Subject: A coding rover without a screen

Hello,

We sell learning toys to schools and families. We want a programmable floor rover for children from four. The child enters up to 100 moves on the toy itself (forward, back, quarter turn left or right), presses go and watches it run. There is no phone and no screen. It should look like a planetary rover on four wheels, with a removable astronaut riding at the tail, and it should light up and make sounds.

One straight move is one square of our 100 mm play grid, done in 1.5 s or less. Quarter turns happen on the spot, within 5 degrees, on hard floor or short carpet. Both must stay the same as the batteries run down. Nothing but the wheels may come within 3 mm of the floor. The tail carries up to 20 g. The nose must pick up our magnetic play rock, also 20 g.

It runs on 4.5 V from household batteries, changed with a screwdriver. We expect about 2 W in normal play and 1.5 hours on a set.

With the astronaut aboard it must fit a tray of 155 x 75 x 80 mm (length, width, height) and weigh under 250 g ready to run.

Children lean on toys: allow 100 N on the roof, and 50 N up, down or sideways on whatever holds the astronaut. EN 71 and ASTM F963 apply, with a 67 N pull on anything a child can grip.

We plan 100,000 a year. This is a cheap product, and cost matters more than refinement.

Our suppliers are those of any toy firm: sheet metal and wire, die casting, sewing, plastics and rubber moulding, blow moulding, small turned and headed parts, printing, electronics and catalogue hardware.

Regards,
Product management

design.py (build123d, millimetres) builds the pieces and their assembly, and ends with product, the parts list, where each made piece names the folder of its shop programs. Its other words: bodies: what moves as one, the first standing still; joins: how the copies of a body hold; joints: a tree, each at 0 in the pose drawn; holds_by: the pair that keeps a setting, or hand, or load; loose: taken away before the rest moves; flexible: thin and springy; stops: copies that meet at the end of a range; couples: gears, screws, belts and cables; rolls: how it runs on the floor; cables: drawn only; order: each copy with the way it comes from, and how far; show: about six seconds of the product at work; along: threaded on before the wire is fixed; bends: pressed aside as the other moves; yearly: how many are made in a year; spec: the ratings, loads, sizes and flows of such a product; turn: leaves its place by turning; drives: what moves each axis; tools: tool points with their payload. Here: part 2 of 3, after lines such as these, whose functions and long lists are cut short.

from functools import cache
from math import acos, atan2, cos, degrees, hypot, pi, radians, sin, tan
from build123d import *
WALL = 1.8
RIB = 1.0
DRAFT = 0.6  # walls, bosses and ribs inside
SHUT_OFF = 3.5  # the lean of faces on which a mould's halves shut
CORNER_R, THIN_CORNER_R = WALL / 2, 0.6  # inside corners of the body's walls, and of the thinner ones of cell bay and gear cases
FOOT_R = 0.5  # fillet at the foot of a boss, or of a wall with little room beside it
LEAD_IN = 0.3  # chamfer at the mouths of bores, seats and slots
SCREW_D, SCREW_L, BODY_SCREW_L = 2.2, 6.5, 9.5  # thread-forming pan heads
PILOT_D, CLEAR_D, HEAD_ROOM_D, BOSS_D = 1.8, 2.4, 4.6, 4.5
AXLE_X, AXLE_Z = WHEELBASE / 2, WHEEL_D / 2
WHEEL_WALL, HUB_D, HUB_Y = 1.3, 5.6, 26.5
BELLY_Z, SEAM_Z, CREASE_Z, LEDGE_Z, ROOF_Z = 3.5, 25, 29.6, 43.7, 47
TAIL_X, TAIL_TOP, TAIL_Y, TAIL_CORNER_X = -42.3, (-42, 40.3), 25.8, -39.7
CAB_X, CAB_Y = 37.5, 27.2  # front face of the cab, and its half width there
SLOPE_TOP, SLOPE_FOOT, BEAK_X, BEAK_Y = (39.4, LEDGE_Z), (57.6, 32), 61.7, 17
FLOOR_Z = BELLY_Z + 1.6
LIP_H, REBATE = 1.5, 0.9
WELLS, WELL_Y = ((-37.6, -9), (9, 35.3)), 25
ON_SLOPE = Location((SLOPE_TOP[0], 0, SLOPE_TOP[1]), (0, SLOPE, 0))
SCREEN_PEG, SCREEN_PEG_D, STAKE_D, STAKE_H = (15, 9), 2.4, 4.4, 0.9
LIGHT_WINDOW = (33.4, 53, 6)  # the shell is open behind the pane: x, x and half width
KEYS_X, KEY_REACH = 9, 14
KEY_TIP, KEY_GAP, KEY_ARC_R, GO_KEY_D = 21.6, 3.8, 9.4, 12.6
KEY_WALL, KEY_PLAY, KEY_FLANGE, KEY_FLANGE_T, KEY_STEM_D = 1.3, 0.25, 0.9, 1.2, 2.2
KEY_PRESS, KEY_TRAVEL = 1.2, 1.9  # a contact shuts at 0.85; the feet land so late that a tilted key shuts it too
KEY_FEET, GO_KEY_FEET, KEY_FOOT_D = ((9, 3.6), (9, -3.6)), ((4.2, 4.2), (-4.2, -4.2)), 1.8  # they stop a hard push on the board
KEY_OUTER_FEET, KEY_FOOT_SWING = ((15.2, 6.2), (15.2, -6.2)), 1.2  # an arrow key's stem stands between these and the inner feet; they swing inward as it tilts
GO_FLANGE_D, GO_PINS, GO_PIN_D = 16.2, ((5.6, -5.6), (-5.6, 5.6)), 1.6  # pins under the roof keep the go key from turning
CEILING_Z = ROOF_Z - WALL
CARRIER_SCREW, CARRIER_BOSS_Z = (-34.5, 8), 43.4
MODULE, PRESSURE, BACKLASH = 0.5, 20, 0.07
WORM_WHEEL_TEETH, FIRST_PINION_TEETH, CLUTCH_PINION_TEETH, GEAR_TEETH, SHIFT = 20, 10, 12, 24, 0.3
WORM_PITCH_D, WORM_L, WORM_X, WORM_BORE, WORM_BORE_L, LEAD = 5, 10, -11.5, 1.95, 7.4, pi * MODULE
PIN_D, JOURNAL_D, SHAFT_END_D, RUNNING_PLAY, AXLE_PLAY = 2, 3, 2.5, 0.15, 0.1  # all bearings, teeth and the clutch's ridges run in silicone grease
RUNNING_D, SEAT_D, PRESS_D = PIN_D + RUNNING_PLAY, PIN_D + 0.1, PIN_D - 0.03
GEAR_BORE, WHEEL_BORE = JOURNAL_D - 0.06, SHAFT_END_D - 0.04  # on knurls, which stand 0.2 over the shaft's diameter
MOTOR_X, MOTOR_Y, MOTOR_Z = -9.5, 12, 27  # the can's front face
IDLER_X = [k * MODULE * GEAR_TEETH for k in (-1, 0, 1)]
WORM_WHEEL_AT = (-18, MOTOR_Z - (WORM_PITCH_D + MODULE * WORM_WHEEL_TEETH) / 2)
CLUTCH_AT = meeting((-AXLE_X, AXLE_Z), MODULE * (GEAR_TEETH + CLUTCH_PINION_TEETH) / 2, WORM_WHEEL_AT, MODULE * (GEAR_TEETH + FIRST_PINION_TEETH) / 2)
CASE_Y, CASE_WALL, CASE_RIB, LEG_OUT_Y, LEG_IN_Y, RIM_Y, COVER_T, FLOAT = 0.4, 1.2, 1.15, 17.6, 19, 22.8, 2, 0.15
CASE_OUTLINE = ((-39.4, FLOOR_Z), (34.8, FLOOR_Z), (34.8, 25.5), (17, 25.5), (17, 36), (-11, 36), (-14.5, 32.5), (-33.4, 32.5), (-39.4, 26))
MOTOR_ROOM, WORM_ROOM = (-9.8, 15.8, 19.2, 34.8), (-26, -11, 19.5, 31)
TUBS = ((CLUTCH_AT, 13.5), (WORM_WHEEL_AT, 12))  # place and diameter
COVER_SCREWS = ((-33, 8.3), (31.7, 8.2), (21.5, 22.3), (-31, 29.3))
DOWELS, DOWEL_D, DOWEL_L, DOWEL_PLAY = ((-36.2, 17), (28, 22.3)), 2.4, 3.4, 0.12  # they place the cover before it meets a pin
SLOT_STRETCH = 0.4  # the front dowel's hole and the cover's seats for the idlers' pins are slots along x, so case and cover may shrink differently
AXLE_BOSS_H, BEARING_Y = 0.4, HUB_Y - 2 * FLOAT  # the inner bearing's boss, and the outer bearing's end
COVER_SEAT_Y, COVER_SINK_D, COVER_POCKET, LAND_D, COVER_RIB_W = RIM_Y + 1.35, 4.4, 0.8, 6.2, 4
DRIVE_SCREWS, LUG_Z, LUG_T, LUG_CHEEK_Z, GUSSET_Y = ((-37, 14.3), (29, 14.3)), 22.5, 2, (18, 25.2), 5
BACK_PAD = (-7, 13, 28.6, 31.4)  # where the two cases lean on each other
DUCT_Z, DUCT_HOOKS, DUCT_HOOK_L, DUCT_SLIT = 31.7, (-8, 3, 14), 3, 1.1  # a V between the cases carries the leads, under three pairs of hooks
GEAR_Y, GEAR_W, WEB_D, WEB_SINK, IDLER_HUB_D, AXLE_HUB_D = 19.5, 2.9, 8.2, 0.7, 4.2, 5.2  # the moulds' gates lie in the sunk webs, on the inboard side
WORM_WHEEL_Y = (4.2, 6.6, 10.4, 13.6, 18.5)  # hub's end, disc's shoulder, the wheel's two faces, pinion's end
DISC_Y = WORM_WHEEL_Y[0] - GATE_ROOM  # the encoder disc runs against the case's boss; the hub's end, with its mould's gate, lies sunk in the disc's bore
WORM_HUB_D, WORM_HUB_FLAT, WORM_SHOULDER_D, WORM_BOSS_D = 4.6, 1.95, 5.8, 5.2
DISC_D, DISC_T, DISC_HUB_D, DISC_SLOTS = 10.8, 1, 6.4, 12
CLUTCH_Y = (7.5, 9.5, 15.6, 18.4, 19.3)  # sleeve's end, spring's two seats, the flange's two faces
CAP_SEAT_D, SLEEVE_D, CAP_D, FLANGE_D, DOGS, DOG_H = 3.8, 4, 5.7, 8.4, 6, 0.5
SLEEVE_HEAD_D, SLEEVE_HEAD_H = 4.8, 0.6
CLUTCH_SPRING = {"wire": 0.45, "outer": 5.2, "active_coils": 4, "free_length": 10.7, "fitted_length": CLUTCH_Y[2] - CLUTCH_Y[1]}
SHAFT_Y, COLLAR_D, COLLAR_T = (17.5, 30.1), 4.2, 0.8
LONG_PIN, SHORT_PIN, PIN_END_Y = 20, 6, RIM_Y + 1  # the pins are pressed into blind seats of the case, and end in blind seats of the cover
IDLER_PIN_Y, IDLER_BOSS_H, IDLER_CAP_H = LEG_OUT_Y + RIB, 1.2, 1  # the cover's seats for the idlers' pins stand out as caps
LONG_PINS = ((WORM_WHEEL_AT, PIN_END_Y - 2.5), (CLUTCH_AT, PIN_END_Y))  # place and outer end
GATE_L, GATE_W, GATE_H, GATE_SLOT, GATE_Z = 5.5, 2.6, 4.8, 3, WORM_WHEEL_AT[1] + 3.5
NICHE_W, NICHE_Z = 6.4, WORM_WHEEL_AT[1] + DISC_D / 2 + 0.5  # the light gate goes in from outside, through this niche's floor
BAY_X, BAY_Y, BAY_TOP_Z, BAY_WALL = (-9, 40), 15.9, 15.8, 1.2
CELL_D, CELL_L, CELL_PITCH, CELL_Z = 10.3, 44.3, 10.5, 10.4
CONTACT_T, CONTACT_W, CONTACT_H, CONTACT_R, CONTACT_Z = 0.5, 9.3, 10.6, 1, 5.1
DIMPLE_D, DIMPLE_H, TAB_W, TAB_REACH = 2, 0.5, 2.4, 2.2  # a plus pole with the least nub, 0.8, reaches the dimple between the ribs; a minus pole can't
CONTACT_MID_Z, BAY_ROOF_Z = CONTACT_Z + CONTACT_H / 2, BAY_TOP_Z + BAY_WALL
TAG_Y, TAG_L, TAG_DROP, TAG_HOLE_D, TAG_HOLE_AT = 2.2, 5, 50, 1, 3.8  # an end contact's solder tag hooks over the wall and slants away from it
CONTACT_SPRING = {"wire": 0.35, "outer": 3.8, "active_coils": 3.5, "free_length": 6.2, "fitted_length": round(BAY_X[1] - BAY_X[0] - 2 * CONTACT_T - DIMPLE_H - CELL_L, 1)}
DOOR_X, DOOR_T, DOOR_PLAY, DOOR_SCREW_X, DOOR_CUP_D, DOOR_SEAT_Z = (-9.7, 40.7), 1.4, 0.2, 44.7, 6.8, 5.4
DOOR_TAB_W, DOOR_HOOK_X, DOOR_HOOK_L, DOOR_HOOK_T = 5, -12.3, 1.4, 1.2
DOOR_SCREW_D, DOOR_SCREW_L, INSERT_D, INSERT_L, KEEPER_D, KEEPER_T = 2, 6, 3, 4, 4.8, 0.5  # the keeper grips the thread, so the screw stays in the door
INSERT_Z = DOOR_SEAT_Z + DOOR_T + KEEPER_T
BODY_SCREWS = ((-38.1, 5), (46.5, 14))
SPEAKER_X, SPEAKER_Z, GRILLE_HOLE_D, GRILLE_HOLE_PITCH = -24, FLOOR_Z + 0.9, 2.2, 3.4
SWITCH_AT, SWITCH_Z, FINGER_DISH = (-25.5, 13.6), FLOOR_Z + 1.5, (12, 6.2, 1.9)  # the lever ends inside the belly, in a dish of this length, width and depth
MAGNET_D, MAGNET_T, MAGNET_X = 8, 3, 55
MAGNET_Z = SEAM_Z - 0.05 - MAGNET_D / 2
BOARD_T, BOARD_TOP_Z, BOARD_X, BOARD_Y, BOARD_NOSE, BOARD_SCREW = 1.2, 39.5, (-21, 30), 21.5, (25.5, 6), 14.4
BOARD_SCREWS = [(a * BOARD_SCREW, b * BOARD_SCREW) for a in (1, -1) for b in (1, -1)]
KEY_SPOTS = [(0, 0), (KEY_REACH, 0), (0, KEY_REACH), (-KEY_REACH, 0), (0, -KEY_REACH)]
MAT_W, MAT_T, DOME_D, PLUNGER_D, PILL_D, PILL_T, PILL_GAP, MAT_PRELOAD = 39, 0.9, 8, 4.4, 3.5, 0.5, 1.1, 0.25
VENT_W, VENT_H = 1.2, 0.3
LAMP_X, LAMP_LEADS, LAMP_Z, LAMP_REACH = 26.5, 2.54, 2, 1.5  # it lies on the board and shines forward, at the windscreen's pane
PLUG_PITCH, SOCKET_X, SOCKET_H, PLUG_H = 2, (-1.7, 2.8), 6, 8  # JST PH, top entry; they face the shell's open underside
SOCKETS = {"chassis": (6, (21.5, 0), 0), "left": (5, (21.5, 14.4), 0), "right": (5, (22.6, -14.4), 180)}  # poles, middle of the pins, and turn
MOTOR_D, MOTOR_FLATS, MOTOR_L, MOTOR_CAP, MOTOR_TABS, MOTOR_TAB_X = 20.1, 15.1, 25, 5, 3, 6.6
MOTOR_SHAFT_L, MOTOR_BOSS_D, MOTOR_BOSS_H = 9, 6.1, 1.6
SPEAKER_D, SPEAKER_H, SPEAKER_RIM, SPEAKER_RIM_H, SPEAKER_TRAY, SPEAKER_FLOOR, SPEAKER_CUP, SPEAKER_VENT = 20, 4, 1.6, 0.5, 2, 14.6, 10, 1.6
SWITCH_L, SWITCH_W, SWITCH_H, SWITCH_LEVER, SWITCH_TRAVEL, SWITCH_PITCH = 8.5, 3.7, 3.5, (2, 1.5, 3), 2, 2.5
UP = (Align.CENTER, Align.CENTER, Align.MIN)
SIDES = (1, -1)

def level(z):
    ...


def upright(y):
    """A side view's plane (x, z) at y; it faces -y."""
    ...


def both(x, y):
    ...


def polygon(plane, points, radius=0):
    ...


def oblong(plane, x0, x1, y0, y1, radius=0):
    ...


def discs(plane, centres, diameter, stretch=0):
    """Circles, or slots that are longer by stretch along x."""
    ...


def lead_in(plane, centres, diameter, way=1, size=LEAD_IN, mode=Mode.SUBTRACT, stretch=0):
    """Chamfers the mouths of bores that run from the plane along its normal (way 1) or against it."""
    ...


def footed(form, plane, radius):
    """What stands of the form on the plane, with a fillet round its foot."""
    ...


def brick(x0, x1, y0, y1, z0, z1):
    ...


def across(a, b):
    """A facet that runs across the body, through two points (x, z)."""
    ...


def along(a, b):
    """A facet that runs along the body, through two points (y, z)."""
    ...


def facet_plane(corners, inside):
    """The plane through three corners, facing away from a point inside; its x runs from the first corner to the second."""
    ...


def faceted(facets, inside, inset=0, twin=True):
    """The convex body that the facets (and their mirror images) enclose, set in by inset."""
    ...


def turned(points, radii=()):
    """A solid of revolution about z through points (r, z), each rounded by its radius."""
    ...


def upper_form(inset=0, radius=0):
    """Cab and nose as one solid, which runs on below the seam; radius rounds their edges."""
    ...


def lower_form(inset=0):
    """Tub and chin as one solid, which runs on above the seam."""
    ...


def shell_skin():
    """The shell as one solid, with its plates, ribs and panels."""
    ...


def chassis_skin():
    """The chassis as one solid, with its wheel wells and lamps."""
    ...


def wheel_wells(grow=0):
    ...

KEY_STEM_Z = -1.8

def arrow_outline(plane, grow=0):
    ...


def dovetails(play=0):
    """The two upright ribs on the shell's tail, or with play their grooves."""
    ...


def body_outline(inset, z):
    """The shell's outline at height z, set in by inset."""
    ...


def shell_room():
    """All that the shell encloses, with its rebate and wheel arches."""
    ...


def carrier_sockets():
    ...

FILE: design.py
@cache
def make_shell():
    posts = [(KEYS_X + x, y) for x, y in BOARD_SCREWS]
    body_posts = [p for spot in BODY_SCREWS for p in both(*spot)]
    with BuildPart() as fittings:
        extrude(discs(level(BOARD_TOP_Z), posts, BOSS_D), 7, taper=-DRAFT)
        shoulders = extrude(discs(level(BOARD_TOP_Z + MAT_T), posts, BOSS_D + 1), 6, taper=-DRAFT)  # they hold the key mat down
        extrude(discs(level(CEILING_Z), [(KEYS_X + x, y) for x, y in GO_PINS], GO_PIN_D), -KEY_FLANGE_T - KEY_TRAVEL - 0.3, taper=1)
        extrude(discs(level(SEAM_Z), body_posts, BOSS_D - 0.1), 22, taper=-DRAFT)
        for x, y in both(*BODY_SCREWS[0]):
            extrude(oblong(level(SEAM_Z + LIP_H + 0.2), TAIL_X, x - 1.3, y - 1.3, y + 1.3), 20, taper=-DRAFT)
        cups = extrude(discs(level(CARRIER_BOSS_Z - 1.4), both(*CARRIER_SCREW), BOSS_D + 2.6), 5, taper=-DRAFT)
        add(footed([shoulders, cups], Plane((0, 0, CEILING_Z), z_dir=(0, 0, -1)), THIN_CORNER_R))
        extrude(oblong(level(SEAM_Z), MAGNET_X, MAGNET_X + 6, -RIB / 2, RIB / 2), 10, taper=-DRAFT)  # keeps the magnet in its pocket
        add(upper_form(REBATE), mode=Mode.INTERSECT)
    with BuildPart() as shell:
        add(shell_skin())
        add(dovetails())
        add(shell_room(), mode=Mode.SUBTRACT)
        add(fittings.part)
        for angle in range(0, 360, 90):
            extrude(Pos(KEYS_X, 0) * Rot(0, 0, angle) * arrow_outline(level(CEILING_Z), KEY_PLAY), WALL + 0.1, mode=Mode.SUBTRACT)
        extrude(discs(level(CEILING_Z), [(KEYS_X, 0)], GO_KEY_D + 2 * KEY_PLAY), WALL, mode=Mode.SUBTRACT)
        x0, x1, y = LIGHT_WINDOW
        extrude(oblong(level(ROOF_Z + 1), x0, x1, -y, y, 1), -12, taper=1, mode=Mode.SUBTRACT)
        for x, y in both((ON_SLOPE * Pos(SCREEN_PEG[0], 0, -WALL / 2)).position.X, SCREEN_PEG[1]):
            extrude(oblong(level(LEDGE_Z), x - 1.7, x + 1.7, y - 1.4, y + 1.4, 1.1), -12, taper=DRAFT, mode=Mode.SUBTRACT)
        add(carrier_sockets(), mode=Mode.SUBTRACT)
        extrude(discs(level(CARRIER_BOSS_Z), both(*CARRIER_SCREW), CLEAR_D), -1.4, mode=Mode.SUBTRACT)
        extrude(discs(level(BOARD_TOP_Z), posts, PILOT_D), 6, mode=Mode.SUBTRACT)
        extrude(discs(level(SEAM_Z), both(*BODY_SCREWS[0]), PILOT_D + 0.1), 14, taper=DRAFT, mode=Mode.SUBTRACT)
        extrude(discs(level(SEAM_Z), both(*BODY_SCREWS[1]), PILOT_D + 0.1), 11, taper=DRAFT, mode=Mode.SUBTRACT)
    return shell.part


# ==== Chassis
@cache
def chassis_room():
    """All that the chassis encloses. The wheel wells are open at the back, where the gear covers close them."""
    with BuildPart() as room:
        add(lower_form(WALL))
        add(wheel_wells(grow=1.6), mode=Mode.SUBTRACT)
        below = room.edges().filter_by(lambda e: e.center().Z < CREASE_Z)
        fillet(below.filter_by(lambda e: abs(e.center().X) < WELLS[1][0] and abs(e.center().Y) > WELL_Y), CORNER_R)  # behind the skirts
        floor = room.edges().filter_by_position(Axis.Z, FLOOR_Z - 0.01, FLOOR_Z + 0.01)
        fillet(floor.filter_by(lambda e: e.center().X > CAB_X and abs(e.center().Y) > BAY_Y), CORNER_R)  # along the chin
        fillet(room.edges().filter_by(Axis.Y).group_by(Axis.Z)[0].sort_by(Axis.X)[0], FOOT_R)  # along the tail, close behind the gear cases
        extrude(oblong(level(FLOOR_Z), CASE_OUTLINE[0][0], CASE_OUTLINE[1][0] + 0.2, -WELL_Y, WELL_Y), SEAM_Z, taper=-DRAFT)
        flare, lean = (tan(radians(angle)) for angle in (DRAFT, SHUT_OFF))
        for x0, x1 in WELLS:  # the openings lean outward, in a rebate behind each well's cheeks
            facets = [across((x, FLOOR_Z), (x + way * flare, FLOOR_Z + 1)) for x, way in ((x0, -1), (x1, 1))] + [across((0, z), (1, z)) for z in (FLOOR_Z, CREASE_Z)]
            add(faceted([*facets, along((WELL_Y, FLOOR_Z), (WELL_Y + lean, FLOOR_Z + 1))], ((x0 + x1) / 2, 0, AXLE_Z)))
    return room.part


def door_outline(plane, grow=0):
    with BuildSketch(plane) as sketch:
        Polygon(*[(x, s * (BAY_Y + 0.3 + grow)) for x, s in ((DOOR_X[0] - grow, -1), (DOOR_X[1] + grow, -1), (DOOR_X[1] + grow, 1), (DOOR_X[0] - grow, 1))], align=None)
        with Locations((DOOR_SCREW_X, 0)):
            Circle(DOOR_CUP_D / 2 + DOOR_PLAY + grow)
            Rectangle(5, DOOR_CUP_D + 2 * (DOOR_PLAY + grow) - 1, align=(Align.MAX, Align.CENTER))
    return sketch.sketch


def round_switch(z, length, width, radius=0):
    x, y = SWITCH_AT
    return oblong(level(z), x - length / 2, x + length / 2, y - width / 2, y + width / 2, radius)


@cache
def chassis_underside():
    """The hollows that open to the floor: cell bay, door recess, screw wells and the switch's dish."""
    x0, x1 = BAY_X
    with BuildPart() as hollows:
        extrude(oblong(level(BAY_TOP_Z), x0, x1, -BAY_Y, BAY_Y), BELLY_Z - 1 - BAY_TOP_Z, taper=-DRAFT)
        fillet(hollows.edges().filter_by(lambda e: abs(e.center().Y) > 1 and e.center().Z > BELLY_Z), THIN_CORNER_R)  # the ends stay square under the roof, for the contacts
        for end, way, s in ((x0, 1, 1), (x1, -1, -1)):  # ribs that hold the contact plates against the end walls
            face = end + way * (CONTACT_T + 0.1)
            ribs = [(face, face + way * RIB, s * CELL_PITCH / 2 - 1.5, s * CELL_PITCH / 2 + 1.5), (end - way, face + way * 0.2, s * CELL_PITCH / 2 - RIB / 2, s * CELL_PITCH / 2 + RIB / 2)]
            ribs += [(face, face + way * RIB, t * (BAY_Y - 1.7), t * (BAY_Y + 1)) for t in SIDES]
            for rib in ribs:
                extrude(oblong(level(BAY_TOP_Z), *rib), CONTACT_Z + 1.5 - BAY_TOP_Z, taper=DRAFT, mode=Mode.SUBTRACT)
            foot = CONTACT_Z + 1.5
            extrude(polygon(upright(0), ((end, foot + 1), (face, foot + 1), (face + way * (LEAD_IN + 0.1), foot), (end, foot))), BAY_Y, both=True)  # leads them in
        for s in SIDES:  # ribs between the cells
            extrude(oblong(level(BAY_TOP_Z), x0 + 8, x1 - 8, s * CELL_PITCH / 2 - 1.3, s * CELL_PITCH / 2 + 1.3), -2.4, taper=14, mode=Mode.SUBTRACT)
        extrude(door_outline(level(BELLY_Z - 1)), DOOR_T + 1)
        extrude(discs(level(BELLY_Z), [(DOOR_SCREW_X, 0)], DOOR_CUP_D + 2 * DOOR_PLAY), DOOR_SEAT_Z + DOOR_T - BELLY_Z, taper=1)
        for s in SIDES:
            y = s * CELL_PITCH
            extrude(oblong(level(BELLY_Z - 1), DOOR_HOOK_X, x0 + 0.1, y - DOOR_TAB_W / 2 - 0.3, y + DOOR_TAB_W / 2 + 0.3), 4.5, taper=DRAFT)
        extrude(discs(level(SEAM_Z - 1.6), [p for spot in BODY_SCREWS for p in both(*spot)], HEAD_ROOM_D), BELLY_Z - SEAM_Z, taper=-DRAFT)
        extrude(discs(level(BELLY_Z), [(DOOR_SCREW_X, 0)], KEEPER_D + 0.4), INSERT_Z - BELLY_Z, taper=1)
        extrude(discs(level(INSERT_Z), [(DOOR_SCREW_X, 0)], INSERT_D), INSERT_L + 1)
        length, width, depth = FINGER_DISH
        loft([round_switch(BELLY_Z, length, width, 2.5), round_switch(BELLY_Z + depth, length - depth, width - depth, 2.5 - depth / 2)])
    return hollows.part


@cache
def make_chassis():
    (x0, x1), roof = BAY_X, BAY_ROOF_Z
    wells = [p for spot in BODY_SCREWS for p in both(*spot)]
    pocket_top = SWITCH_Z + 2
    with BuildPart() as lip:
        add(upper_form(REBATE + 0.1))
        split(bisect_by=level(SEAM_Z + LIP_H - LEAD_IN), keep=Keep.BOTTOM)
        extrude(body_outline(REBATE + 0.1, SEAM_Z + LIP_H - LEAD_IN), LEAD_IN, taper=40)
        add(brick(-60, MAGNET_X - 2.2, -40, 40, SEAM_Z, SEAM_Z + LIP_H), mode=Mode.INTERSECT)
        add(chassis_room(), mode=Mode.SUBTRACT)
        add(wheel_wells(), mode=Mode.SUBTRACT)
        add(brick(-60, 0, -BODY_SCREWS[0][1] - 3, BODY_SCREWS[0][1] + 3, SEAM_Z, ROOF_Z), mode=Mode.SUBTRACT)
    with BuildPart() as fittings:
        bay = extrude(oblong(level(roof), x0 - BAY_WALL, x1 + BAY_WALL, -BAY_Y - BAY_WALL, BAY_Y + BAY_WALL), BELLY_Z - roof, taper=-DRAFT)
        add(footed(bay, level(FLOOR_Z), CORNER_R))
        posts = extrude(discs(level(SEAM_Z), wells, HEAD_ROOM_D + 2.4), BELLY_Z - SEAM_Z, taper=-DRAFT)
        add(footed(posts, level(FLOOR_Z), THIN_CORNER_R))
        for (x, y), foot in zip(DRIVE_SCREWS, (FLOOR_Z, roof)):
            posts = extrude(discs(level(LUG_Z), both(x, y), BOSS_D), foot - 1 - LUG_Z, taper=-DRAFT)
            add(footed(posts, level(foot), FOOT_R))
        for x, y in both(*DRIVE_SCREWS[0]):
            extrude(oblong(level(LUG_Z), TAIL_X, x, y - 1.2, y + 1.2), BELLY_Z - LUG_Z, taper=-DRAFT)
        extrude(oblong(level(INSERT_Z + BAY_WALL), x1, DOOR_SCREW_X + DOOR_CUP_D, -DOOR_CUP_D / 2 - 1.6, DOOR_CUP_D / 2 + 1.6), -4, taper=-1)
        extrude(discs(level(INSERT_Z + INSERT_L + 1 + BAY_WALL), [(DOOR_SCREW_X, 0)], 2 * INSERT_D), -7, taper=-DRAFT)
        extrude(oblong(level(INSERT_Z + INSERT_L + 1 + BAY_WALL), x1, DOOR_SCREW_X, -INSERT_D + 0.9, INSERT_D - 0.9), -7, taper=-DRAFT)
        extrude(discs(level(SPEAKER_Z + 1.8), [(SPEAKER_X, 0)], SPEAKER_D + 2.4), -3)  # speaker ring, joined to the rear screw wells
        extrude(oblong(level(SPEAKER_Z + 1.8), BODY_SCREWS[0][0], SPEAKER_X - 6, -BODY_SCREWS[0][1] - 2, BODY_SCREWS[0][1] + 2), -3)
        extrude(round_switch(SWITCH_Z, FINGER_DISH[0] + 1.6, FINGER_DISH[1] + 0.8), -2)
        extrude(round_switch(pocket_top, SWITCH_L + 2.1, SWITCH_W + 2.1), -3)
        with BuildPart(mode=Mode.ADD):  # magnet pocket
            y = MAGNET_D / 2 + 0.15
            extrude(oblong(level(SEAM_Z - 1), MAGNET_X - 1.25, BEAK_X, -y - RIB, y + RIB), -16, taper=-DRAFT)
            extrude(oblong(level(SEAM_Z - 1), MAGNET_X - 0.15, BEAK_X + 1, -y, y), -16, taper=DRAFT, mode=Mode.SUBTRACT)
            extrude(oblong(level(MAGNET_Z - MAGNET_D / 2), MAGNET_X - 0.5, BEAK_X, -RIB / 2, RIB / 2), -8, taper=-DRAFT)
            extrude(oblong(level(SEAM_Z - 1), MAGNET_X + MAGNET_T + 0.1, BEAK_X, -RIB / 2, RIB / 2), -8, taper=-DRAFT)
        add(lower_form(REBATE), mode=Mode.INTERSECT)
    with BuildPart() as chassis:
        add(chassis_skin())
        add(chassis_room(), mode=Mode.SUBTRACT)
        add(lip.part)
        add(fittings.part)
        add(chassis_underside(), mode=Mode.SUBTRACT)
        extrude(discs(level(SEAM_Z), wells, CLEAR_D), -1.6, mode=Mode.SUBTRACT)
        extrude(discs(level(LUG_Z), both(*DRIVE_SCREWS[0]), PILOT_D + 0.1), -15, taper=DRAFT, mode=Mode.SUBTRACT)
        extrude(discs(level(LUG_Z), both(*DRIVE_SCREWS[1]), PILOT_D), -5.5, mode=Mode.SUBTRACT)
        for end, way in ((x0, 1), (x1, -1)):  # notches for the end contacts' tags and the bridges' tabs
            for y, foot in ((way * (CELL_PITCH - TAG_Y), CONTACT_Z + CONTACT_H), (-way * CELL_PITCH / 2, BAY_TOP_Z - 0.5)):
                extrude(oblong(level(roof), end - way * 2, end + way * (CONTACT_T + 0.3), y - TAB_W / 2 - 0.3, y + TAB_W / 2 + 0.3), foot - roof, taper=1, mode=Mode.SUBTRACT)
        extrude(discs(level(SPEAKER_Z), [(SPEAKER_X, 0)], SPEAKER_D + 0.2), 2, mode=Mode.SUBTRACT)
        extrude(discs(level(FLOOR_Z), [(SPEAKER_X, 0)], SPEAKER_D - 2 * SPEAKER_RIM), 1, mode=Mode.SUBTRACT)
        with BuildSketch(level(BELLY_Z)):
            with Locations((SPEAKER_X, 0)):
                Circle(GRILLE_HOLE_D / 2)
                for ring in (1, 2):
                    with PolarLocations(ring * GRILLE_HOLE_PITCH, 6 * ring):
                        Circle(GRILLE_HOLE_D / 2)
        extrude(amount=FLOOR_Z - BELLY_Z, mode=Mode.SUBTRACT)
        extrude(round_switch(SWITCH_Z, SWITCH_LEVER[0] + SWITCH_TRAVEL + 1, SWITCH_LEVER[1] + 1), BELLY_Z - SWITCH_Z, mode=Mode.SUBTRACT)
        extrude(round_switch(SWITCH_Z, SWITCH_L + 0.1, SWITCH_W + 0.1), 3, mode=Mode.SUBTRACT)
        extrude(round_switch(pocket_top, SWITCH_L + 0.1 + 2 * LEAD_IN, SWITCH_W + 0.1 + 2 * LEAD_IN), -LEAD_IN, taper=45, mode=Mode.SUBTRACT)
    return chassis.part


@cache
def make_door():
    """Two tabs hook over the floor behind the bay; a captive screw in a sunk cup holds the front."""
    rear, hook, top = DOOR_X[0], DOOR_HOOK_X, BELLY_Z + DOOR_T
    with BuildPart() as door:
        extrude(door_outline(level(BELLY_Z), -DOOR_PLAY), DOOR_T)
        extrude(discs(level(BELLY_Z + DOOR_T), [(DOOR_SCREW_X, 0)], DOOR_CUP_D), DOOR_SEAT_Z - BELLY_Z, taper=1)
        extrude(discs(level(BELLY_Z), [(DOOR_SCREW_X, 0)], HEAD_ROOM_D), DOOR_SEAT_Z - BELLY_Z, mode=Mode.SUBTRACT)
        extrude(discs(level(BELLY_Z), [(DOOR_SCREW_X, 0)], CLEAR_D), 5, mode=Mode.SUBTRACT)
        tab = ((rear + 0.4, BELLY_Z), (rear + 0.4, top), (hook + 1.9, top), (hook + 1.1, FLOOR_Z + DOOR_HOOK_T), (hook - DOOR_HOOK_L, FLOOR_Z + DOOR_HOOK_T),
               (hook - DOOR_HOOK_L, FLOOR_Z + 0.05), (hook + 0.3, FLOOR_Z + 0.05), (hook + 0.7, BELLY_Z))
        for s in SIDES:
            extrude(polygon(upright(s * CELL_PITCH), tab), DOOR_TAB_W / 2, both=True)
    return door.part


# ==== Contacts and springs
def contact_width(cells):
    return CONTACT_W + (cells - 1) * CELL_PITCH


def dimple_spots(cells):
    return [(0, (k - (cells - 1) / 2) * CELL_PITCH) for k in range(cells)]


TAB_BEND_X, TAG_BEND_X, TAG_HOOK = BAY_ROOF_Z - CONTACT_MID_Z, CONTACT_H / 2, BAY_WALL + 0.2
TAG_FLAT_X = TAG_BEND_X + CONTACT_T + TAG_HOOK + 0.2  # where the slanted end begins, before bending
ON_TAG = Location(Plane((TAG_BEND_X, TAG_Y, -TAG_HOOK), x_dir=(-sin(radians(TAG_DROP)), 0, -cos(radians(TAG_DROP))), z_dir=(cos(radians(TAG_DROP)), 0, -sin(radians(TAG_DROP)))))


def contact_plate(cells):
    """x points up and z to the cells. A dimple meets a plus pole, or centres a spring."""
    dimple = turned(((0, 0), (DIMPLE_D / 2 + DIMPLE_H, 0), (DIMPLE_D / 2, DIMPLE_H), (0, DIMPLE_H)))
    with BuildPart() as plate:
        with BuildSketch():
            RectangleRounded(CONTACT_H, contact_width(cells), CONTACT_R)
        extrude(amount=CONTACT_T)
        with Locations(*dimple_spots(cells)):
            add(Pos(0, 0, CONTACT_T) * dimple)
            add(dimple, mode=Mode.SUBTRACT)
    return plate.part


@cache
def make_end_contact(bent=True):
    """Its tag passes through the bay's roof and is bent over the end wall; the lead is soldered in the tag's eye, in free air."""
    eye = Plane(ON_TAG) if bent else Plane((TAG_FLAT_X, TAG_Y, 0))
    with BuildPart() as contact:
        add(contact_plate(1))
        if bent:
            knee = (ON_TAG * Pos(0, 0, CONTACT_T)).position
            hook = ((TAG_BEND_X, CONTACT_T), (TAG_BEND_X + CONTACT_T, CONTACT_T), (TAG_BEND_X + CONTACT_T, -TAG_HOOK), (knee.X, knee.Z), (TAG_BEND_X, -TAG_HOOK))
            extrude(polygon(upright(TAG_Y), hook), TAB_W / 2, both=True)
        else:
            extrude(oblong(Plane.XY, TAG_BEND_X, TAG_FLAT_X, TAG_Y - TAB_W / 2, TAG_Y + TAB_W / 2), CONTACT_T)
        extrude(oblong(eye, 0, TAG_L, -TAB_W / 2, TAB_W / 2), CONTACT_T)
        extrude(discs(eye, [(TAG_HOLE_AT, 0)], TAG_HOLE_D), CONTACT_T, mode=Mode.SUBTRACT)
    return contact.part


@cache
def make_bridge_contact(bent=True):
    """Its tab passes through the bay's roof and is bent down on it."""
    with BuildPart() as contact:
        add(contact_plate(2))
        extrude(oblong(Plane.XY, CONTACT_H / 2, TAB_BEND_X + (CONTACT_T if bent else TAB_REACH), -TAB_W / 2, TAB_W / 2), CONTACT_T)
        if bent:
            extrude(oblong(Plane.XY, TAB_BEND_X, TAB_BEND_X + CONTACT_T, -TAB_W / 2, TAB_W / 2), TAB_REACH)
    return contact.part


def coil(spring):
    with BuildPart() as tube:
        Cylinder(spring["outer"] / 2, spring["fitted_length"], align=UP)
        Cylinder(spring["outer"] / 2 - spring["wire"], spring["fitted_length"], align=UP, mode=Mode.SUBTRACT)
    return tube.part


@cache
def make_contact_spring():
    return coil(CONTACT_SPRING)


@cache
def make_clutch_spring():
    return coil(CLUTCH_SPRING)


# ==== Key mat and board
PLUNGER_Z = CEILING_Z + KEY_STEM_Z - BOARD_TOP_Z + MAT_PRELOAD


def dome_room():
    return turned(((0, 0), (DOME_D / 2, 0), (DOME_D / 2, 0.7), (PLUNGER_D / 2 - 0.2, 2.4), (PILL_D / 2, 2.4), (PILL_D / 2, PILL_GAP + PILL_T), (0, PILL_GAP + PILL_T)))


def mat_vents():
    """Grooves that let the air out of the domes and back in."""
    with BuildPart() as vents:
        Box(MAT_W, VENT_W, VENT_H, align=UP)
        Box(VENT_W, MAT_W, VENT_H, align=UP)
    return vents.part


@cache
def make_key_mat():
    """Five domes that buckle under about 2 N. Each is cured onto a carbon pill, which bridges a comb on the board."""
    with BuildPart() as mat:
        with BuildSketch():
            RectangleRounded(MAT_W, MAT_W, 3)
            with Locations(*BOARD_SCREWS):
                Circle(BOSS_D / 2 + 0.1, mode=Mode.SUBTRACT)
            with PolarLocations(0, 4):
                with Locations(*KEY_FEET, GO_KEY_FEET[0]):
                    Circle(KEY_FOOT_D / 2 + 0.3, mode=Mode.SUBTRACT)
                with Locations(*[(x - KEY_FOOT_SWING / 2, y) for x, y in KEY_OUTER_FEET]):
                    SlotCenterToCenter(KEY_FOOT_SWING, KEY_FOOT_D + 0.6, mode=Mode.SUBTRACT)
        extrude(amount=MAT_T)
        with Locations(*KEY_SPOTS):
            add(turned(((0, MAT_T), (DOME_D / 2 + 0.6, MAT_T), (PLUNGER_D / 2, 2.95), (PLUNGER_D / 2, PLUNGER_Z), (0, PLUNGER_Z))))
            add(dome_room(), mode=Mode.SUBTRACT)
        add(mat_vents(), mode=Mode.SUBTRACT)
    return mat.part


@cache
def make_key_pill():
    with BuildPart() as pill:
        Cylinder(PILL_D / 2, PILL_T, align=UP)
    return pill.part


BOARD_OUTLINE = ((BOARD_X[0], -BOARD_Y), (BOARD_NOSE[0], -BOARD_Y), (BOARD_X[1], -BOARD_NOSE[1]), (BOARD_X[1], BOARD_NOSE[1]), (BOARD_NOSE[0], BOARD_Y), (BOARD_X[0], BOARD_Y))


def pole_offsets(poles):
    return [(k - (poles - 1) / 2) * PLUG_PITCH for k in range(poles)]


@cache
def make_board():
    with BuildPart() as board:
        extrude(polygon(Plane.XY, BOARD_OUTLINE), BOARD_T)
        extrude(discs(Plane.XY, BOARD_SCREWS, CLEAR_D), BOARD_T, mode=Mode.SUBTRACT)
        extrude(discs(Plane.XY, [(x, y + d) for poles, (x, y), _ in SOCKETS.values() for d in pole_offsets(poles)], 0.75), BOARD_T, mode=Mode.SUBTRACT)
        extrude(discs(Plane.XY, both(LAMP_X, LAMP_LEADS / 2), 0.9), BOARD_T, mode=Mode.SUBTRACT)
    return board.part


# ==== Gear case and cover, drawn for the left side
AXLES = [(-AXLE_X, AXLE_Z), (AXLE_X, AXLE_Z)]
IDLERS = [(x, AXLE_Z) for x in IDLER_X]
CASE_FLOOR_Y = CASE_Y + CASE_WALL
COVER_RIBS = (  # they carry a pull on a wheel to the screws
    (AXLES[0], COVER_SCREWS[0]), (AXLES[0], CLUTCH_AT), (CLUTCH_AT, COVER_SCREWS[3]), (AXLES[0], IDLERS[1]), (AXLES[1], COVER_SCREWS[1]), (AXLES[1], COVER_SCREWS[2]),
)
DUCT_FLANK = Plane((0, CASE_Y, DUCT_Z), z_dir=(0, -1, 1))  # one side of the leads' duct
NICHE_FOOT = Plane((0, DISC_Y + DISC_T, NICHE_Z), z_dir=(0, -tan(radians(SHUT_OFF)), 1))  # under the niche's floor, in whose slot the mould shuts


@cache
def tub():
    """The deep part of the case, round clutch, worm wheel, worm and motor."""
    outer_r = THIN_CORNER_R + CASE_WALL
    with BuildPart() as form:
        with BuildSketch(upright(RIM_Y)) as outline:
            for centre, diameter in TUBS:
                add(discs(Plane.XY, [centre], diameter + 2 * CASE_WALL))
            for x0, x1, z0, z1 in (WORM_ROOM, MOTOR_ROOM):
                add(oblong(Plane.XY, x0 - CASE_WALL, x1 + CASE_WALL, z0 - CASE_WALL, z1 + CASE_WALL))
            corners = outline.vertices()
            outward = corners.filter_by(lambda v: v.X > 0 or v.Y > WORM_ROOM[3] and (v.X < WORM_ROOM[0] or v.Y > MOTOR_ROOM[3]))
            fillet(outward, outer_r)
            fillet([outline.vertices().sort_by_distance(v)[0] for v in corners - outward], THIN_CORNER_R)
        extrude(amount=RIM_Y - CASE_Y, taper=DRAFT)
        fillet(form.edges().group_by(Axis.Y)[0], outer_r - 0.3)
        split(bisect_by=DUCT_FLANK, keep=Keep.BOTTOM)
    return form.part


def tub_room():
    rim, depth = upright(RIM_Y), RIM_Y - CASE_FLOOR_Y
    with BuildPart() as room:
        for centre, diameter in TUBS:
            extrude(discs(rim, [centre], diameter), depth, taper=0.8)
        extrude(oblong(rim, *WORM_ROOM, THIN_CORNER_R + 0.3), depth, taper=DRAFT)
        fillet(room.edges().group_by(Axis.Y)[0], THIN_CORNER_R)
        with BuildPart() as motor:
            extrude(oblong(rim, *MOTOR_ROOM), depth, taper=DRAFT)
            split(bisect_by=DUCT_FLANK.offset(-CASE_RIB), keep=Keep.BOTTOM)
            fillet(motor.edges().filter_by(lambda e: e.center().Y < LEG_IN_Y), THIN_CORNER_R)
    return room.part


def gate_niche():
    """A niche in the case's back, and the slot in its floor through which the light gate is pushed down over the disc."""
    x, floor, slot, back = WORM_WHEEL_AT[0], NICHE_Z + CASE_RIB, GATE_W / 2 + 0.06, CASE_FLOOR_Y + GATE_L + 0.1
    half = ((slot, NICHE_Z - 1), (slot, floor - LEAD_IN), (slot + LEAD_IN, floor), (slot + LEAD_IN, floor + 1))
    with BuildPart() as niche:
        extrude(oblong(upright(back), x - NICHE_W / 2, x + NICHE_W / 2, floor, CASE_OUTLINE[4][1]), back, taper=-0.5)
        fillet(niche.edges().filter_by(lambda e: e.center().Y > CASE_Y and e.center().Z < DUCT_Z), THIN_CORNER_R)
        extrude(polygon(upright(back), [*[(x + u, z) for u, z in half], *[(x - u, z) for u, z in half[::-1]]]), back, taper=-0.5)
        split(bisect_by=NICHE_FOOT)
    return niche.part

def saddle(x, length, terminal=False):
    """The seat of one of the motor's bosses. In the outer wall it has a slot for the inner terminal, and leans all round, where the mould shuts."""
    r, lean, depth, mouth = MOTOR_BOSS_D / 2 + 0.05, tan(radians(SHUT_OFF)), MOTOR_TAB_X + 0.8, LEG_IN_Y - MOTOR_Y
    flank = ((0, r), (mouth - 1, r + (mouth - 1) * lean), (mouth, r + 0.7), (RIM_Y - MOTOR_Y, r + 0.7 + (RIM_Y - LEG_IN_Y) * lean))
    with BuildPart() as seat:
        with BuildSketch(Plane.YZ.offset(x)) as section, Locations((MOTOR_Y, MOTOR_Z)):
            Circle(r)
            Polygon(*[(y, -z) for y, z in flank], *flank[::-1], align=None)
            if terminal:
                Polygon((0, -1.15 - depth * lean), (0, 1.15 + depth * lean), (-depth, 1.15), (-depth, -1.15), align=None)
                fillet(section.vertices().group_by(Axis.X)[0], 0.9)
        extrude(amount=2 * length if terminal else length)
        if terminal:
            split(bisect_by=Plane((x + length, MOTOR_Y - depth, 0), z_dir=(-1, lean, 0)))
    return seat.part


@cache
def case_room():
    leg_floor = Plane(upright(LEG_IN_Y).origin, x_dir=(1, 0, 0), z_dir=(0, 1, 0))
    with BuildPart() as bosses:
        with BuildSketch(upright(LEG_IN_Y)):
            with Locations(*COVER_SCREWS, DOWELS[0]):
                Circle(BOSS_D / 2)
            with Locations(DOWELS[1]):
                SlotCenterToCenter(SLOT_STRETCH, BOSS_D)
            with Locations(COVER_SCREWS[1]):  # this boss fills its corner
                Rectangle(BOSS_D / 2, BOSS_D / 2, align=(Align.MIN, Align.MAX))
        extrude(amount=LEG_IN_Y - RIM_Y, taper=DRAFT)
    with BuildPart() as room:
        with BuildSketch(upright(RIM_Y)) as outline:
            Polygon(*CASE_OUTLINE, align=None)
            offset(amount=-CASE_RIB, kind=Kind.INTERSECTION)
            fillet(outline.vertices(), THIN_CORNER_R + 0.1)
        extrude(amount=RIM_Y - LEG_IN_Y, taper=DRAFT)
        fillet(room.edges().group_by(Axis.Y)[0], THIN_CORNER_R)
        add(footed(bosses.part, leg_floor, FOOT_R), mode=Mode.SUBTRACT)
        extrude(discs(upright(LEG_IN_Y), AXLES, AXLE_HUB_D), -AXLE_BOSS_H, mode=Mode.SUBTRACT)
        add(tub_room())
        add(saddle(WORM_ROOM[1] - 0.4, MOTOR_ROOM[0] - WORM_ROOM[1] + 0.8))
        add(saddle(MOTOR_ROOM[1] - 0.7, CASE_WALL + 0.7, terminal=True))
        extrude(discs(upright(RIM_Y), COVER_SCREWS, PILOT_D + 0.05), RIM_Y - LEG_OUT_Y, taper=DRAFT)
        extrude(discs(upright(LEG_IN_Y), IDLERS, BOSS_D), -IDLER_BOSS_H, mode=Mode.SUBTRACT)
        for centres, diameter, mouth, foot in ((AXLES, SHAFT_END_D + AXLE_PLAY, LEG_IN_Y + AXLE_BOSS_H, LEG_OUT_Y), (IDLERS, PRESS_D, LEG_IN_Y + IDLER_BOSS_H, IDLER_PIN_Y)):
            extrude(discs(upright(mouth), centres, diameter), mouth - foot)
            lead_in(upright(mouth), centres, diameter, mode=Mode.ADD)
        for centre, stretch in zip(DOWELS, (0, SLOT_STRETCH)):
            extrude(discs(upright(RIM_Y), [centre], DOWEL_D + DOWEL_PLAY, stretch), DOWEL_L + 0.3)
            lead_in(upright(RIM_Y), [centre], DOWEL_D + DOWEL_PLAY, mode=Mode.ADD, stretch=stretch)
    return room.part


def gear_case(switch_feet):
    x = WORM_WHEEL_AT[0]
    with BuildPart() as case:
        extrude(polygon(upright(RIM_Y), CASE_OUTLINE), RIM_Y - LEG_OUT_Y, taper=DRAFT)
        fillet(case.edges().group_by(Axis.Y)[0].sort_by(Axis.Z)[0], THIN_CORNER_R + CASE_WALL)
        add(footed(tub(), upright(LEG_OUT_Y), FOOT_R) & brick(-50, MOTOR_ROOM[1], 0, RIM_Y, 0, WORM_ROOM[3]))
        add(tub())
        for centre, diameter in ((AXLES[0], SHAFT_END_D + AXLE_PLAY), (COVER_SCREWS[3], PILOT_D + 0.05)):  # two holes come out at the tub's foot
            extrude(discs(upright(LEG_OUT_Y), [centre], diameter), LEG_OUT_Y, taper=-DRAFT, mode=Mode.SUBTRACT)
        for (screw_x, screw_y), (x0, x1) in zip(DRIVE_SCREWS, ((-2.3, 3.6), (-2.7, 2.7))):  # forked lugs for the screws into the chassis
            with BuildPart():
                extrude(oblong(upright(screw_y), screw_x + x0, screw_x + x1, LUG_Z, LUG_Z + LUG_T), 3, taper=DRAFT)
                extrude(oblong(upright(screw_y), screw_x + x0, screw_x + x1, LUG_Z, LUG_Z + LUG_T), screw_y - LEG_OUT_Y, taper=-DRAFT)
                with BuildSketch(level(LUG_Z)), Locations((screw_x, screw_y)):
                    Circle(SCREW_D / 2 + 0.025)
                    Polygon((-SCREW_D / 2 - 0.025, 0), (-CLEAR_D / 2, -3), (CLEAR_D / 2, -3), (SCREW_D / 2 + 0.025, 0), align=None)
                extrude(amount=2 * LUG_T, both=True, mode=Mode.SUBTRACT)
        for s in SIDES:  # cheeks stiffen the front lug; the rear one leans on the tub
            cheek = DRIVE_SCREWS[1][0] + s * (BOSS_D / 2 + 0.3)
            extrude(oblong(upright(LEG_OUT_Y), cheek, cheek + s * CASE_WALL, *LUG_CHEEK_Z), LEG_OUT_Y - DRIVE_SCREWS[1][1] + 2.5, taper=DRAFT)
        x0, x1, (z0, z1), web = MOTOR_ROOM[1], DRIVE_SCREWS[1][0] - BOSS_D / 2 - 0.8, LUG_CHEEK_Z, CASE_WALL + 0.3
        with BuildPart():  # a box ties that lug to the motor's tub, and runs out on it in a gusset
            for side in ((x0, x1, z0, z0 + web), (x0, x1, z1 - web, z1), (x0, x0 + 2 * web, z0, z1)):
                extrude(oblong(upright(LEG_OUT_Y), *side), LEG_OUT_Y - GUSSET_Y, taper=DRAFT)
            split(bisect_by=facet_plane(((x0, GUSSET_Y, 0), (x1, DRIVE_SCREWS[1][1] - 2.5, 0), (x0, GUSSET_Y, 1)), (x0, RIM_Y, 0)), keep=Keep.BOTTOM)
        extrude(oblong(upright(CASE_Y), *BACK_PAD), CASE_Y - 0.05, taper=5)
        for hook in DUCT_HOOKS:
            roof = MOTOR_ROOM[3] + CASE_WALL - 0.25
            extrude(oblong(upright(5), hook - DUCT_HOOK_L / 2, hook + DUCT_HOOK_L / 2, roof - RIB - 0.1, roof), 5 - DUCT_SLIT / 2, taper=DRAFT)
        if switch_feet:  # they hold the power switch down in its pocket
            for foot in (SWITCH_AT[0] + s * (SWITCH_L / 2 - 0.6) for s in SIDES):
                extrude(oblong(upright(LEG_OUT_Y), foot - CASE_WALL / 2, foot + CASE_WALL / 2, SWITCH_Z + SWITCH_H, 15), LEG_OUT_Y - SWITCH_AT[1] + 1, taper=DRAFT)
        add(case_room(), mode=Mode.SUBTRACT)
        for (centre, pin_end), end, boss in zip(LONG_PINS, (DISC_Y, CLUTCH_Y[0]), (WORM_BOSS_D, BOSS_D)):
            extrude(discs(upright(CASE_FLOOR_Y), [centre], boss), CASE_FLOOR_Y - end + FLOAT, taper=DRAFT)
            extrude(discs(upright(pin_end - LONG_PIN), [centre], PRESS_D), -end, mode=Mode.SUBTRACT)
            lead_in(upright(end - FLOAT), [centre], PRESS_D)
        extrude(oblong(upright(CASE_FLOOR_Y), x - GATE_W / 2 - CASE_WALL, x + GATE_W / 2 + CASE_WALL, WORM_WHEEL_AT[1] + BOSS_D / 2 - 0.5, NICHE_Z + 0.5), -1.2)  # the light gate's seat
        extrude(oblong(upright(CASE_FLOOR_Y), x - GATE_W / 2 - 0.06, x + GATE_W / 2 + 0.06, GATE_Z, NICHE_Z + 0.5), -1.2, mode=Mode.SUBTRACT)
        wide = NICHE_W / 2 + CASE_RIB
        with BuildPart():  # the niche's walls
            extrude(oblong(upright(CASE_FLOOR_Y), x - wide, x + wide, NICHE_Z - 1, WORM_ROOM[3] + 0.4), -GATE_L - 0.1 - CASE_RIB, taper=0.5)
            split(bisect_by=NICHE_FOOT)
        add(gate_niche(), mode=Mode.SUBTRACT)
        stop = WORM_X - WORM_L - 0.7
        extrude(oblong(upright(CASE_FLOOR_Y), stop - CASE_WALL - 0.2, stop, MOTOR_Z - 0.8, WORM_ROOM[3] + 0.5), CASE_FLOOR_Y - MOTOR_Y - 1, taper=DRAFT)  # behind the worm
        add(brick(MOTOR_X + 2, MOTOR_X + MOTOR_L - MOTOR_CAP - 1, CASE_FLOOR_Y, MOTOR_Y - MOTOR_D / 2, MOTOR_Z - RIB, MOTOR_Z + RIB))
    return case.part


@cache
def make_left_case():
    return gear_case(switch_feet=True)


@cache
def make_right_case():
    with BuildPart() as case:
        add(mirror(gear_case(switch_feet=False), Plane.XZ, mode=Mode.PRIVATE))
    return case.part


@cache
def make_left_cover():
    """The outer bearings reach out toward the wheels; its outside is the back of both wheel wells."""
    face, floor = upright(RIM_Y), RIM_Y + COVER_POCKET
    with BuildPart() as cover:
        extrude(polygon(face, CASE_OUTLINE), -COVER_T, taper=1)
        with BuildSketch(face):  # cored out between the rim and the lands round pins, axles and screws
            Polygon(*CASE_OUTLINE, align=None)
            offset(amount=-CASE_RIB - 0.4, kind=Kind.INTERSECTION)
            with Locations(*AXLES, *IDLERS, CLUTCH_AT, *COVER_SCREWS, *DOWELS):
                Circle(LAND_D / 2, mode=Mode.SUBTRACT)
            for start, end in COVER_RIBS:
                SlotCenterPoint((Vector(start) + Vector(end)) / 2, end, COVER_RIB_W, mode=Mode.SUBTRACT)
        extrude(amount=-COVER_POCKET, mode=Mode.SUBTRACT)
        extrude(discs(upright(RIM_Y + COVER_T), AXLES, LAND_D), RIM_Y + COVER_T - BEARING_Y, taper=5)
        extrude(discs(upright(RIM_Y + COVER_T), IDLERS, BOSS_D), -IDLER_CAP_H, taper=10)
        extrude(discs(face, DOWELS, DOWEL_D), DOWEL_L - LEAD_IN)
        extrude(discs(upright(RIM_Y - DOWEL_L + LEAD_IN), DOWELS, DOWEL_D), LEAD_IN, taper=45)
        extrude(discs(upright(floor), [WORM_WHEEL_AT], 4.1), floor - WORM_WHEEL_Y[-1] - FLOAT, taper=DRAFT)
        extrude(oblong(upright(floor), WORM_ROOM[1], MOTOR_ROOM[0], MOTOR_Z - 2.8, MOTOR_Z + 2.8), floor - MOTOR_Y - MOTOR_BOSS_D / 2, taper=DRAFT)  # shuts the front saddle
        extrude(oblong(upright(floor), MOTOR_X + 2, MOTOR_X + MOTOR_L - MOTOR_CAP - 1, MOTOR_Z - RIB, MOTOR_Z + RIB), floor - MOTOR_Y - MOTOR_D / 2)  # bears on the can
        for centre, pin_end in LONG_PINS:
            extrude(discs(upright(pin_end + FLOAT), [centre], SEAT_D), 8, mode=Mode.SUBTRACT)
        extrude(discs(upright(IDLER_PIN_Y + SHORT_PIN + FLOAT), IDLERS, SEAT_D, SLOT_STRETCH), 8, mode=Mode.SUBTRACT)  # the idlers' load acts across these slots
        lead_in(face, IDLERS, SEAT_D, -1, stretch=SLOT_STRETCH)
        lead_in(face, [CLUTCH_AT], SEAT_D, -1)
        lead_in(upright(WORM_WHEEL_Y[-1] + FLOAT), [WORM_WHEEL_AT], SEAT_D, -1)
        extrude(discs(face, AXLES, JOURNAL_D + AXLE_PLAY), RIM_Y - BEARING_Y, mode=Mode.SUBTRACT)
        lead_in(face, AXLES, JOURNAL_D + AXLE_PLAY, -1)
        extrude(discs(face, COVER_SCREWS, CLEAR_D), -COVER_T, mode=Mode.SUBTRACT)
        extrude(discs(upright(COVER_SEAT_Y), COVER_SCREWS, COVER_SINK_D), -COVER_T, mode=Mode.SUBTRACT)
    return cover.part


@cache
def make_right_cover():
    with BuildPart() as cover:
        add(mirror(make_left_cover(), Plane.XZ, mode=Mode.PRIVATE))
    return cover.part


# ==== Gears: z runs outward from the inboard end, and a tooth lies on x
def teeth_outline(plane, teeth, shift=0, addendum=1):
    """Involute teeth, each flank one arc."""
    pitch = MODULE * teeth / 2
    base, tip, root = pitch * cos(radians(PRESSURE)), pitch + MODULE * (addendum + shift), pitch - MODULE * (1.25 - shift)
    start = max(base, root)

    def point(tooth, side, r):
        roll = acos(base / max(r, base))
        half = (pi / 2 + 2 * shift * tan(radians(PRESSURE))) / teeth - BACKLASH / (2 * pitch) + tan(radians(PRESSURE)) - radians(PRESSURE) - tan(roll) + roll
        angle = 2 * pi * tooth / teeth + side * half
        return r * cos(angle), r * sin(angle)

    with BuildSketch(plane) as sketch:
        with BuildLine():
            for k in range(teeth):
                for side in SIDES:
                    ThreePointArc(*[point(k, side, r) for r in (start, (start + tip) / 2, tip)])
                    if root < start:
                        Line(point(k, side, root), point(k, side, start))
                Line(point(k, -1, tip), point(k, 1, tip))
                Line(point(k, 1, root), point(k + 1, -1, root))
        make_face()
    return sketch.sketch


def round_bar(z0, z1, diameter, taper=0, mode=Mode.ADD):
    extrude(discs(level(z0), [(0, 0)], diameter), z1 - z0, taper=taper, mode=mode)


def bore(z0, z1, diameter):
    """A bore whose mouth at z0 leads the pin or shaft in."""
    round_bar(z0, z1, diameter, mode=Mode.SUBTRACT)
    lead_in(level(z0), [(0, 0)], diameter, 1 if z1 > z0 else -1)


WEB_Z = GEAR_Y + GEAR_W - WEB_SINK - LEG_IN_Y - FLOAT  # the web's outer face
IDLER_SEAT_Z, AXLE_SEAT_Z = IDLER_BOSS_H, AXLE_BOSS_H + COLLAR_T  # its inner face


def spur_gear(bore_d, hub_d, seat):
    """The hub runs from seat to the cover."""
    low, length = GEAR_Y - LEG_IN_Y - FLOAT, RIM_Y - LEG_IN_Y - 2 * FLOAT
    with BuildPart() as gear:
        extrude(teeth_outline(level(low), GEAR_TEETH), GEAR_W)
        round_bar(low, seat, WEB_D, 5, Mode.SUBTRACT)
        round_bar(low + GEAR_W, WEB_Z, WEB_D, 5, Mode.SUBTRACT)
        round_bar(seat, length, hub_d)
        bore(seat, length, bore_d)
    return gear.part


@cache
def make_idler():
    return spur_gear(RUNNING_D, IDLER_HUB_D, IDLER_SEAT_Z)


@cache
def make_axle_gear():
    return spur_gear(GEAR_BORE, AXLE_HUB_D, AXLE_SEAT_Z)


def hub_section(plane, grow=0):
    with BuildSketch(plane) as sketch:
        Circle(WORM_HUB_D / 2 + grow)
        split(bisect_by=Plane.YZ.offset(WORM_HUB_FLAT + grow), keep=Keep.BOTTOM)
    return sketch.sketch


@cache
def make_worm_wheel():
    _, shoulder, z0, z1, end = (y - WORM_WHEEL_Y[0] for y in WORM_WHEEL_Y)
    with BuildPart() as wheel:
        extrude(teeth_outline(level(z0), WORM_WHEEL_TEETH), z1 - z0)
        extrude(teeth_outline(level(z1), FIRST_PINION_TEETH, SHIFT, 0.9), end - z1)
        round_bar(shoulder, z0, WORM_SHOULDER_D, -1)
        extrude(hub_section(Plane.XY), shoulder)
        bore(0, end, RUNNING_D)
    return wheel.part


@cache
def make_encoder_disc():
    """Pressed on the worm wheel's flatted hub, up to its shoulder, before the two go into the case."""
    length = WORM_WHEEL_Y[1] - DISC_Y
    with BuildPart() as disc:
        with BuildSketch():
            Circle(DISC_D / 2)
            with PolarLocations(DISC_D / 2, DISC_SLOTS, 180 / DISC_SLOTS):
                Rectangle(DISC_D - DISC_HUB_D - 1, 1.1, mode=Mode.SUBTRACT)
        extrude(amount=DISC_T)
        round_bar(0, length, DISC_HUB_D)
        extrude(hub_section(Plane.XY, -0.02), length, mode=Mode.SUBTRACT)
        extrude(hub_section(level(length), LEAD_IN - 0.02), -2 * LEAD_IN, taper=30, mode=Mode.SUBTRACT)
    return disc.part


def dogs(face, play=0):
    """Radial ridges with 45 degree flanks; they stand on the face and point to -z."""
    half = DOG_H + 0.2 + play
    with BuildPart() as ridges:
        for k in range(DOGS):
            section = polygon(Plane.YZ.offset(1.5 if play else SLEEVE_D / 2 + 0.3), ((-half, face), (half, face), (0.2, face - half + 0.2), (-0.2, face - half + 0.2)))
            add(Rot(0, 0, 360 * k / DOGS) * extrude(section, FLANGE_D / 2 - (1.4 if play else SLEEVE_D / 2 + 0.5), mode=Mode.PRIVATE))
    return ridges.part


@cache
def make_clutch_pinion(staked=True):
    """The end of its sleeve is heat-staked over the cap, round a pilot that keeps the bore."""
    _, cap, gear, z0, z1 = (y - CLUTCH_Y[0] for y in CLUTCH_Y)
    end = RIM_Y - FLOAT - CLUTCH_Y[0]
    tip = 0 if staked else -SLEEVE_HEAD_H * (SLEEVE_HEAD_D ** 2 - CAP_SEAT_D ** 2) / (CAP_SEAT_D ** 2 - RUNNING_D ** 2)
    with BuildPart() as pinion:
        add(turned(((0, tip), (CAP_SEAT_D / 2, tip), (CAP_SEAT_D / 2, cap), (SLEEVE_D / 2, gear), (SLEEVE_D / 2, z0), (0, z0))))
        if staked:
            round_bar(0, SLEEVE_HEAD_H, SLEEVE_HEAD_D)
        round_bar(z0, z1, FLANGE_D)
        add(dogs(z0))
        extrude(teeth_outline(level(z1), CLUTCH_PINION_TEETH), end - z1)
        bore(tip, end, RUNNING_D)
    return pinion.part


@cache
def make_clutch_gear():
    width = CLUTCH_Y[3] - CLUTCH_Y[2]
    with BuildPart() as gear:
        extrude(teeth_outline(Plane.XY, GEAR_TEETH, -SHIFT), width)
        bore(width, 0, SLEEVE_D + 0.15)
        add(dogs(width, play=0.02), mode=Mode.SUBTRACT)
    return gear.part


@cache
def make_clutch_cap():
    length = CLUTCH_Y[1] - CLUTCH_Y[0] - SLEEVE_HEAD_H
    with BuildPart() as cap:
        round_bar(0, length, CAP_D)
        bore(length, 0, CAP_SEAT_D + 0.15)
    return cap.part


@cache
def make_worm():
    """One start, right-handed; a groove's middle lies on x at z = 0. The blind bore is gauged to 0.02, and a rib in the case keeps the worm on its shaft."""
    pitch = WORM_PITCH_D / 2
    tip, root, gap = pitch + MODULE, pitch - 1.2 * MODULE, LEAD / 2 + BACKLASH
    half = [gap / 2 + (r - pitch) * tan(radians(PRESSURE)) for r in (root, tip + 0.1)]
    with BuildPart() as groove:
        section = polygon(Plane.XZ, ((root, -half[0]), (tip + 0.1, -half[1]), (tip + 0.1, half[1]), (root, half[0])))
        with BuildLine() as path:
            Helix(LEAD, LEAD, pitch)
        sweep(section, path.line, is_frenet=True)
    with BuildPart() as worm:
        add(Rot(0, 0, 90) * turned(((0, 0), (root + 0.2, 0), (tip, 0.9), (tip, WORM_L - 0.9), (root + 0.2, WORM_L), (0, WORM_L))))
        for k in range(-1, int(WORM_L / LEAD) + 2):
            add(Pos(0, 0, k * LEAD) * groove.part, mode=Mode.SUBTRACT)
        bore(0, WORM_BORE_L, WORM_BORE)
    return worm.part


SHAFT_L, COLLAR_Z, SHOULDER_Z = (y - SHAFT_Y[0] for y in (SHAFT_Y[1], LEG_IN_Y + AXLE_BOSS_H + FLOAT, HUB_Y))
SHAFT_PROFILE = ((0, 0), (SHAFT_END_D / 2 - 0.2, 0), (SHAFT_END_D / 2, 0.2), (SHAFT_END_D / 2, COLLAR_Z), (COLLAR_D / 2, COLLAR_Z), (COLLAR_D / 2, COLLAR_Z + COLLAR_T),
                 (JOURNAL_D / 2, COLLAR_Z + COLLAR_T), (JOURNAL_D / 2, SHOULDER_Z), (SHAFT_END_D / 2, SHOULDER_Z), (SHAFT_END_D / 2, SHAFT_L - 0.3),
                 (SHAFT_END_D / 2 - 0.2, SHAFT_L), (0, SHAFT_L))
SHAFT_KNURLS = ((COLLAR_Z + COLLAR_T + 0.3, RIM_Y - 0.3 - SHAFT_Y[0]), (SHOULDER_Z + 0.3, SHAFT_L - 0.3))  # under the gear and under the wheel


@cache
def make_wheel_shaft():
    """Stepped, so that gear and cover pass over the wheel's knurl and the wheel stops on a shoulder."""
    return turned(SHAFT_PROFILE)


# ==== Bought parts
@cache
def make_screw(length=SCREW_L):
    return turned(((0, -length), (0.2, -length), (SCREW_D / 2, 1.76 - length), (SCREW_D / 2, 0), (2.1, 0), (2.1, 1.06), (1.4, 1.83), (0, 1.83)))


def make_door_screw():
    r = DOOR_SCREW_D / 2
    return turned(((0, -DOOR_SCREW_L), (r - 0.25, -DOOR_SCREW_L), (r, 0.24 - DOOR_SCREW_L), (r, 0), (2, 0), (2, 0.72), (1.2, 1.6), (0, 1.6)))


def door_screw_ring(diameter, length):
    with BuildPart() as ring:
        round_bar(0, -length, diameter)
        round_bar(0, -length, DOOR_SCREW_D, mode=Mode.SUBTRACT)
    return ring.part


def make_insert():
    return door_screw_ring(INSERT_D, INSERT_L)


def make_keeper():
    return door_screw_ring(KEEPER_D, KEEPER_T)


@cache
def make_pin(length):
    with BuildPart() as pin:
        Cylinder(PIN_D / 2, length, align=UP)
        chamfer(pin.edges().filter_by(GeomType.CIRCLE), 0.2)
    return pin.part


def can_section(plane, less):
    with BuildSketch(plane) as sketch:
        Circle((MOTOR_D - less) / 2)
        Rectangle(MOTOR_D + 1, MOTOR_FLATS - less, mode=Mode.INTERSECT)
    return sketch.sketch


@cache
def make_motor():
    with BuildPart() as motor:
        extrude(can_section(Plane.XY, 0), MOTOR_CAP - MOTOR_L)
        fillet(motor.faces().sort_by(Axis.Z)[-1].edges(), 0.9)
        extrude(can_section(level(MOTOR_CAP - MOTOR_L), 1), -MOTOR_CAP)
        round_bar(0, MOTOR_BOSS_H, MOTOR_BOSS_D)
        round_bar(-MOTOR_L, -MOTOR_L - MOTOR_TABS / 2, MOTOR_BOSS_D)
        round_bar(-2.6, MOTOR_BOSS_H, PIN_D + 0.04, mode=Mode.SUBTRACT)
        with Locations(*[(s * MOTOR_TAB_X, 0, -MOTOR_L - MOTOR_TABS) for s in SIDES]):
            Box(0.4, 2, MOTOR_TABS, align=UP)
    return motor.part


@cache
def make_motor_shaft():
    with BuildPart() as shaft:
        round_bar(-2.5, MOTOR_SHAFT_L, PIN_D)
        chamfer(shaft.edges().group_by(Axis.Z)[-1], 0.2)
    return shaft.part


@cache
def make_capacitor():
    """A ceramic disc with its leads spread to the motor's terminals."""
    with BuildPart() as capacitor:
        with Locations((0, 0, -1.7)):
            Cylinder(2, 1.8, rotation=(90, 0, 0))
        fillet(capacitor.edges().filter_by(GeomType.CIRCLE), 0.6)
        Cylinder(0.25, 2 * MOTOR_TAB_X - 0.4, rotation=(0, 90, 0))
    return capacitor.part


@cache
def make_light_gate():
    with BuildPart() as gate:
        Box(GATE_W, GATE_L, GATE_H, align=UP)
        Box(GATE_W, GATE_SLOT, GATE_SLOT, align=UP, mode=Mode.SUBTRACT)
    return gate.part


def make_speaker_basket():
    a, b, g = SPEAKER_D / 2 - SPEAKER_RIM - 0.8, SPEAKER_FLOOR / 2, -SPEAKER_RIM_H
    with BuildPart() as basket:
        with BuildSketch(Plane.XZ):  # 0.5 mm sheet, pressed to a tray with a flat rim
            with BuildLine():
                Polyline((0, -SPEAKER_TRAY), (b, -SPEAKER_TRAY), (a, g), (SPEAKER_D / 2, g), (SPEAKER_D / 2, g - 0.5), (a + 0.5, g - 0.5), (b + 0.4, -SPEAKER_TRAY - 0.5), (0, -SPEAKER_TRAY - 0.5), close=True)
            make_face()
        revolve(axis=Axis.Z)
        with PolarLocations((SPEAKER_CUP + SPEAKER_FLOOR) / 4, 6):
            Cylinder(SPEAKER_VENT / 2, 100, mode=Mode.SUBTRACT)
        with Locations((0, 0, -SPEAKER_H)):
            Cylinder(SPEAKER_CUP / 2, SPEAKER_H - SPEAKER_TRAY, align=UP)  # the magnet in its cup
        fillet(basket.edges().group_by(Axis.Z)[0], 0.5)
    return basket.part
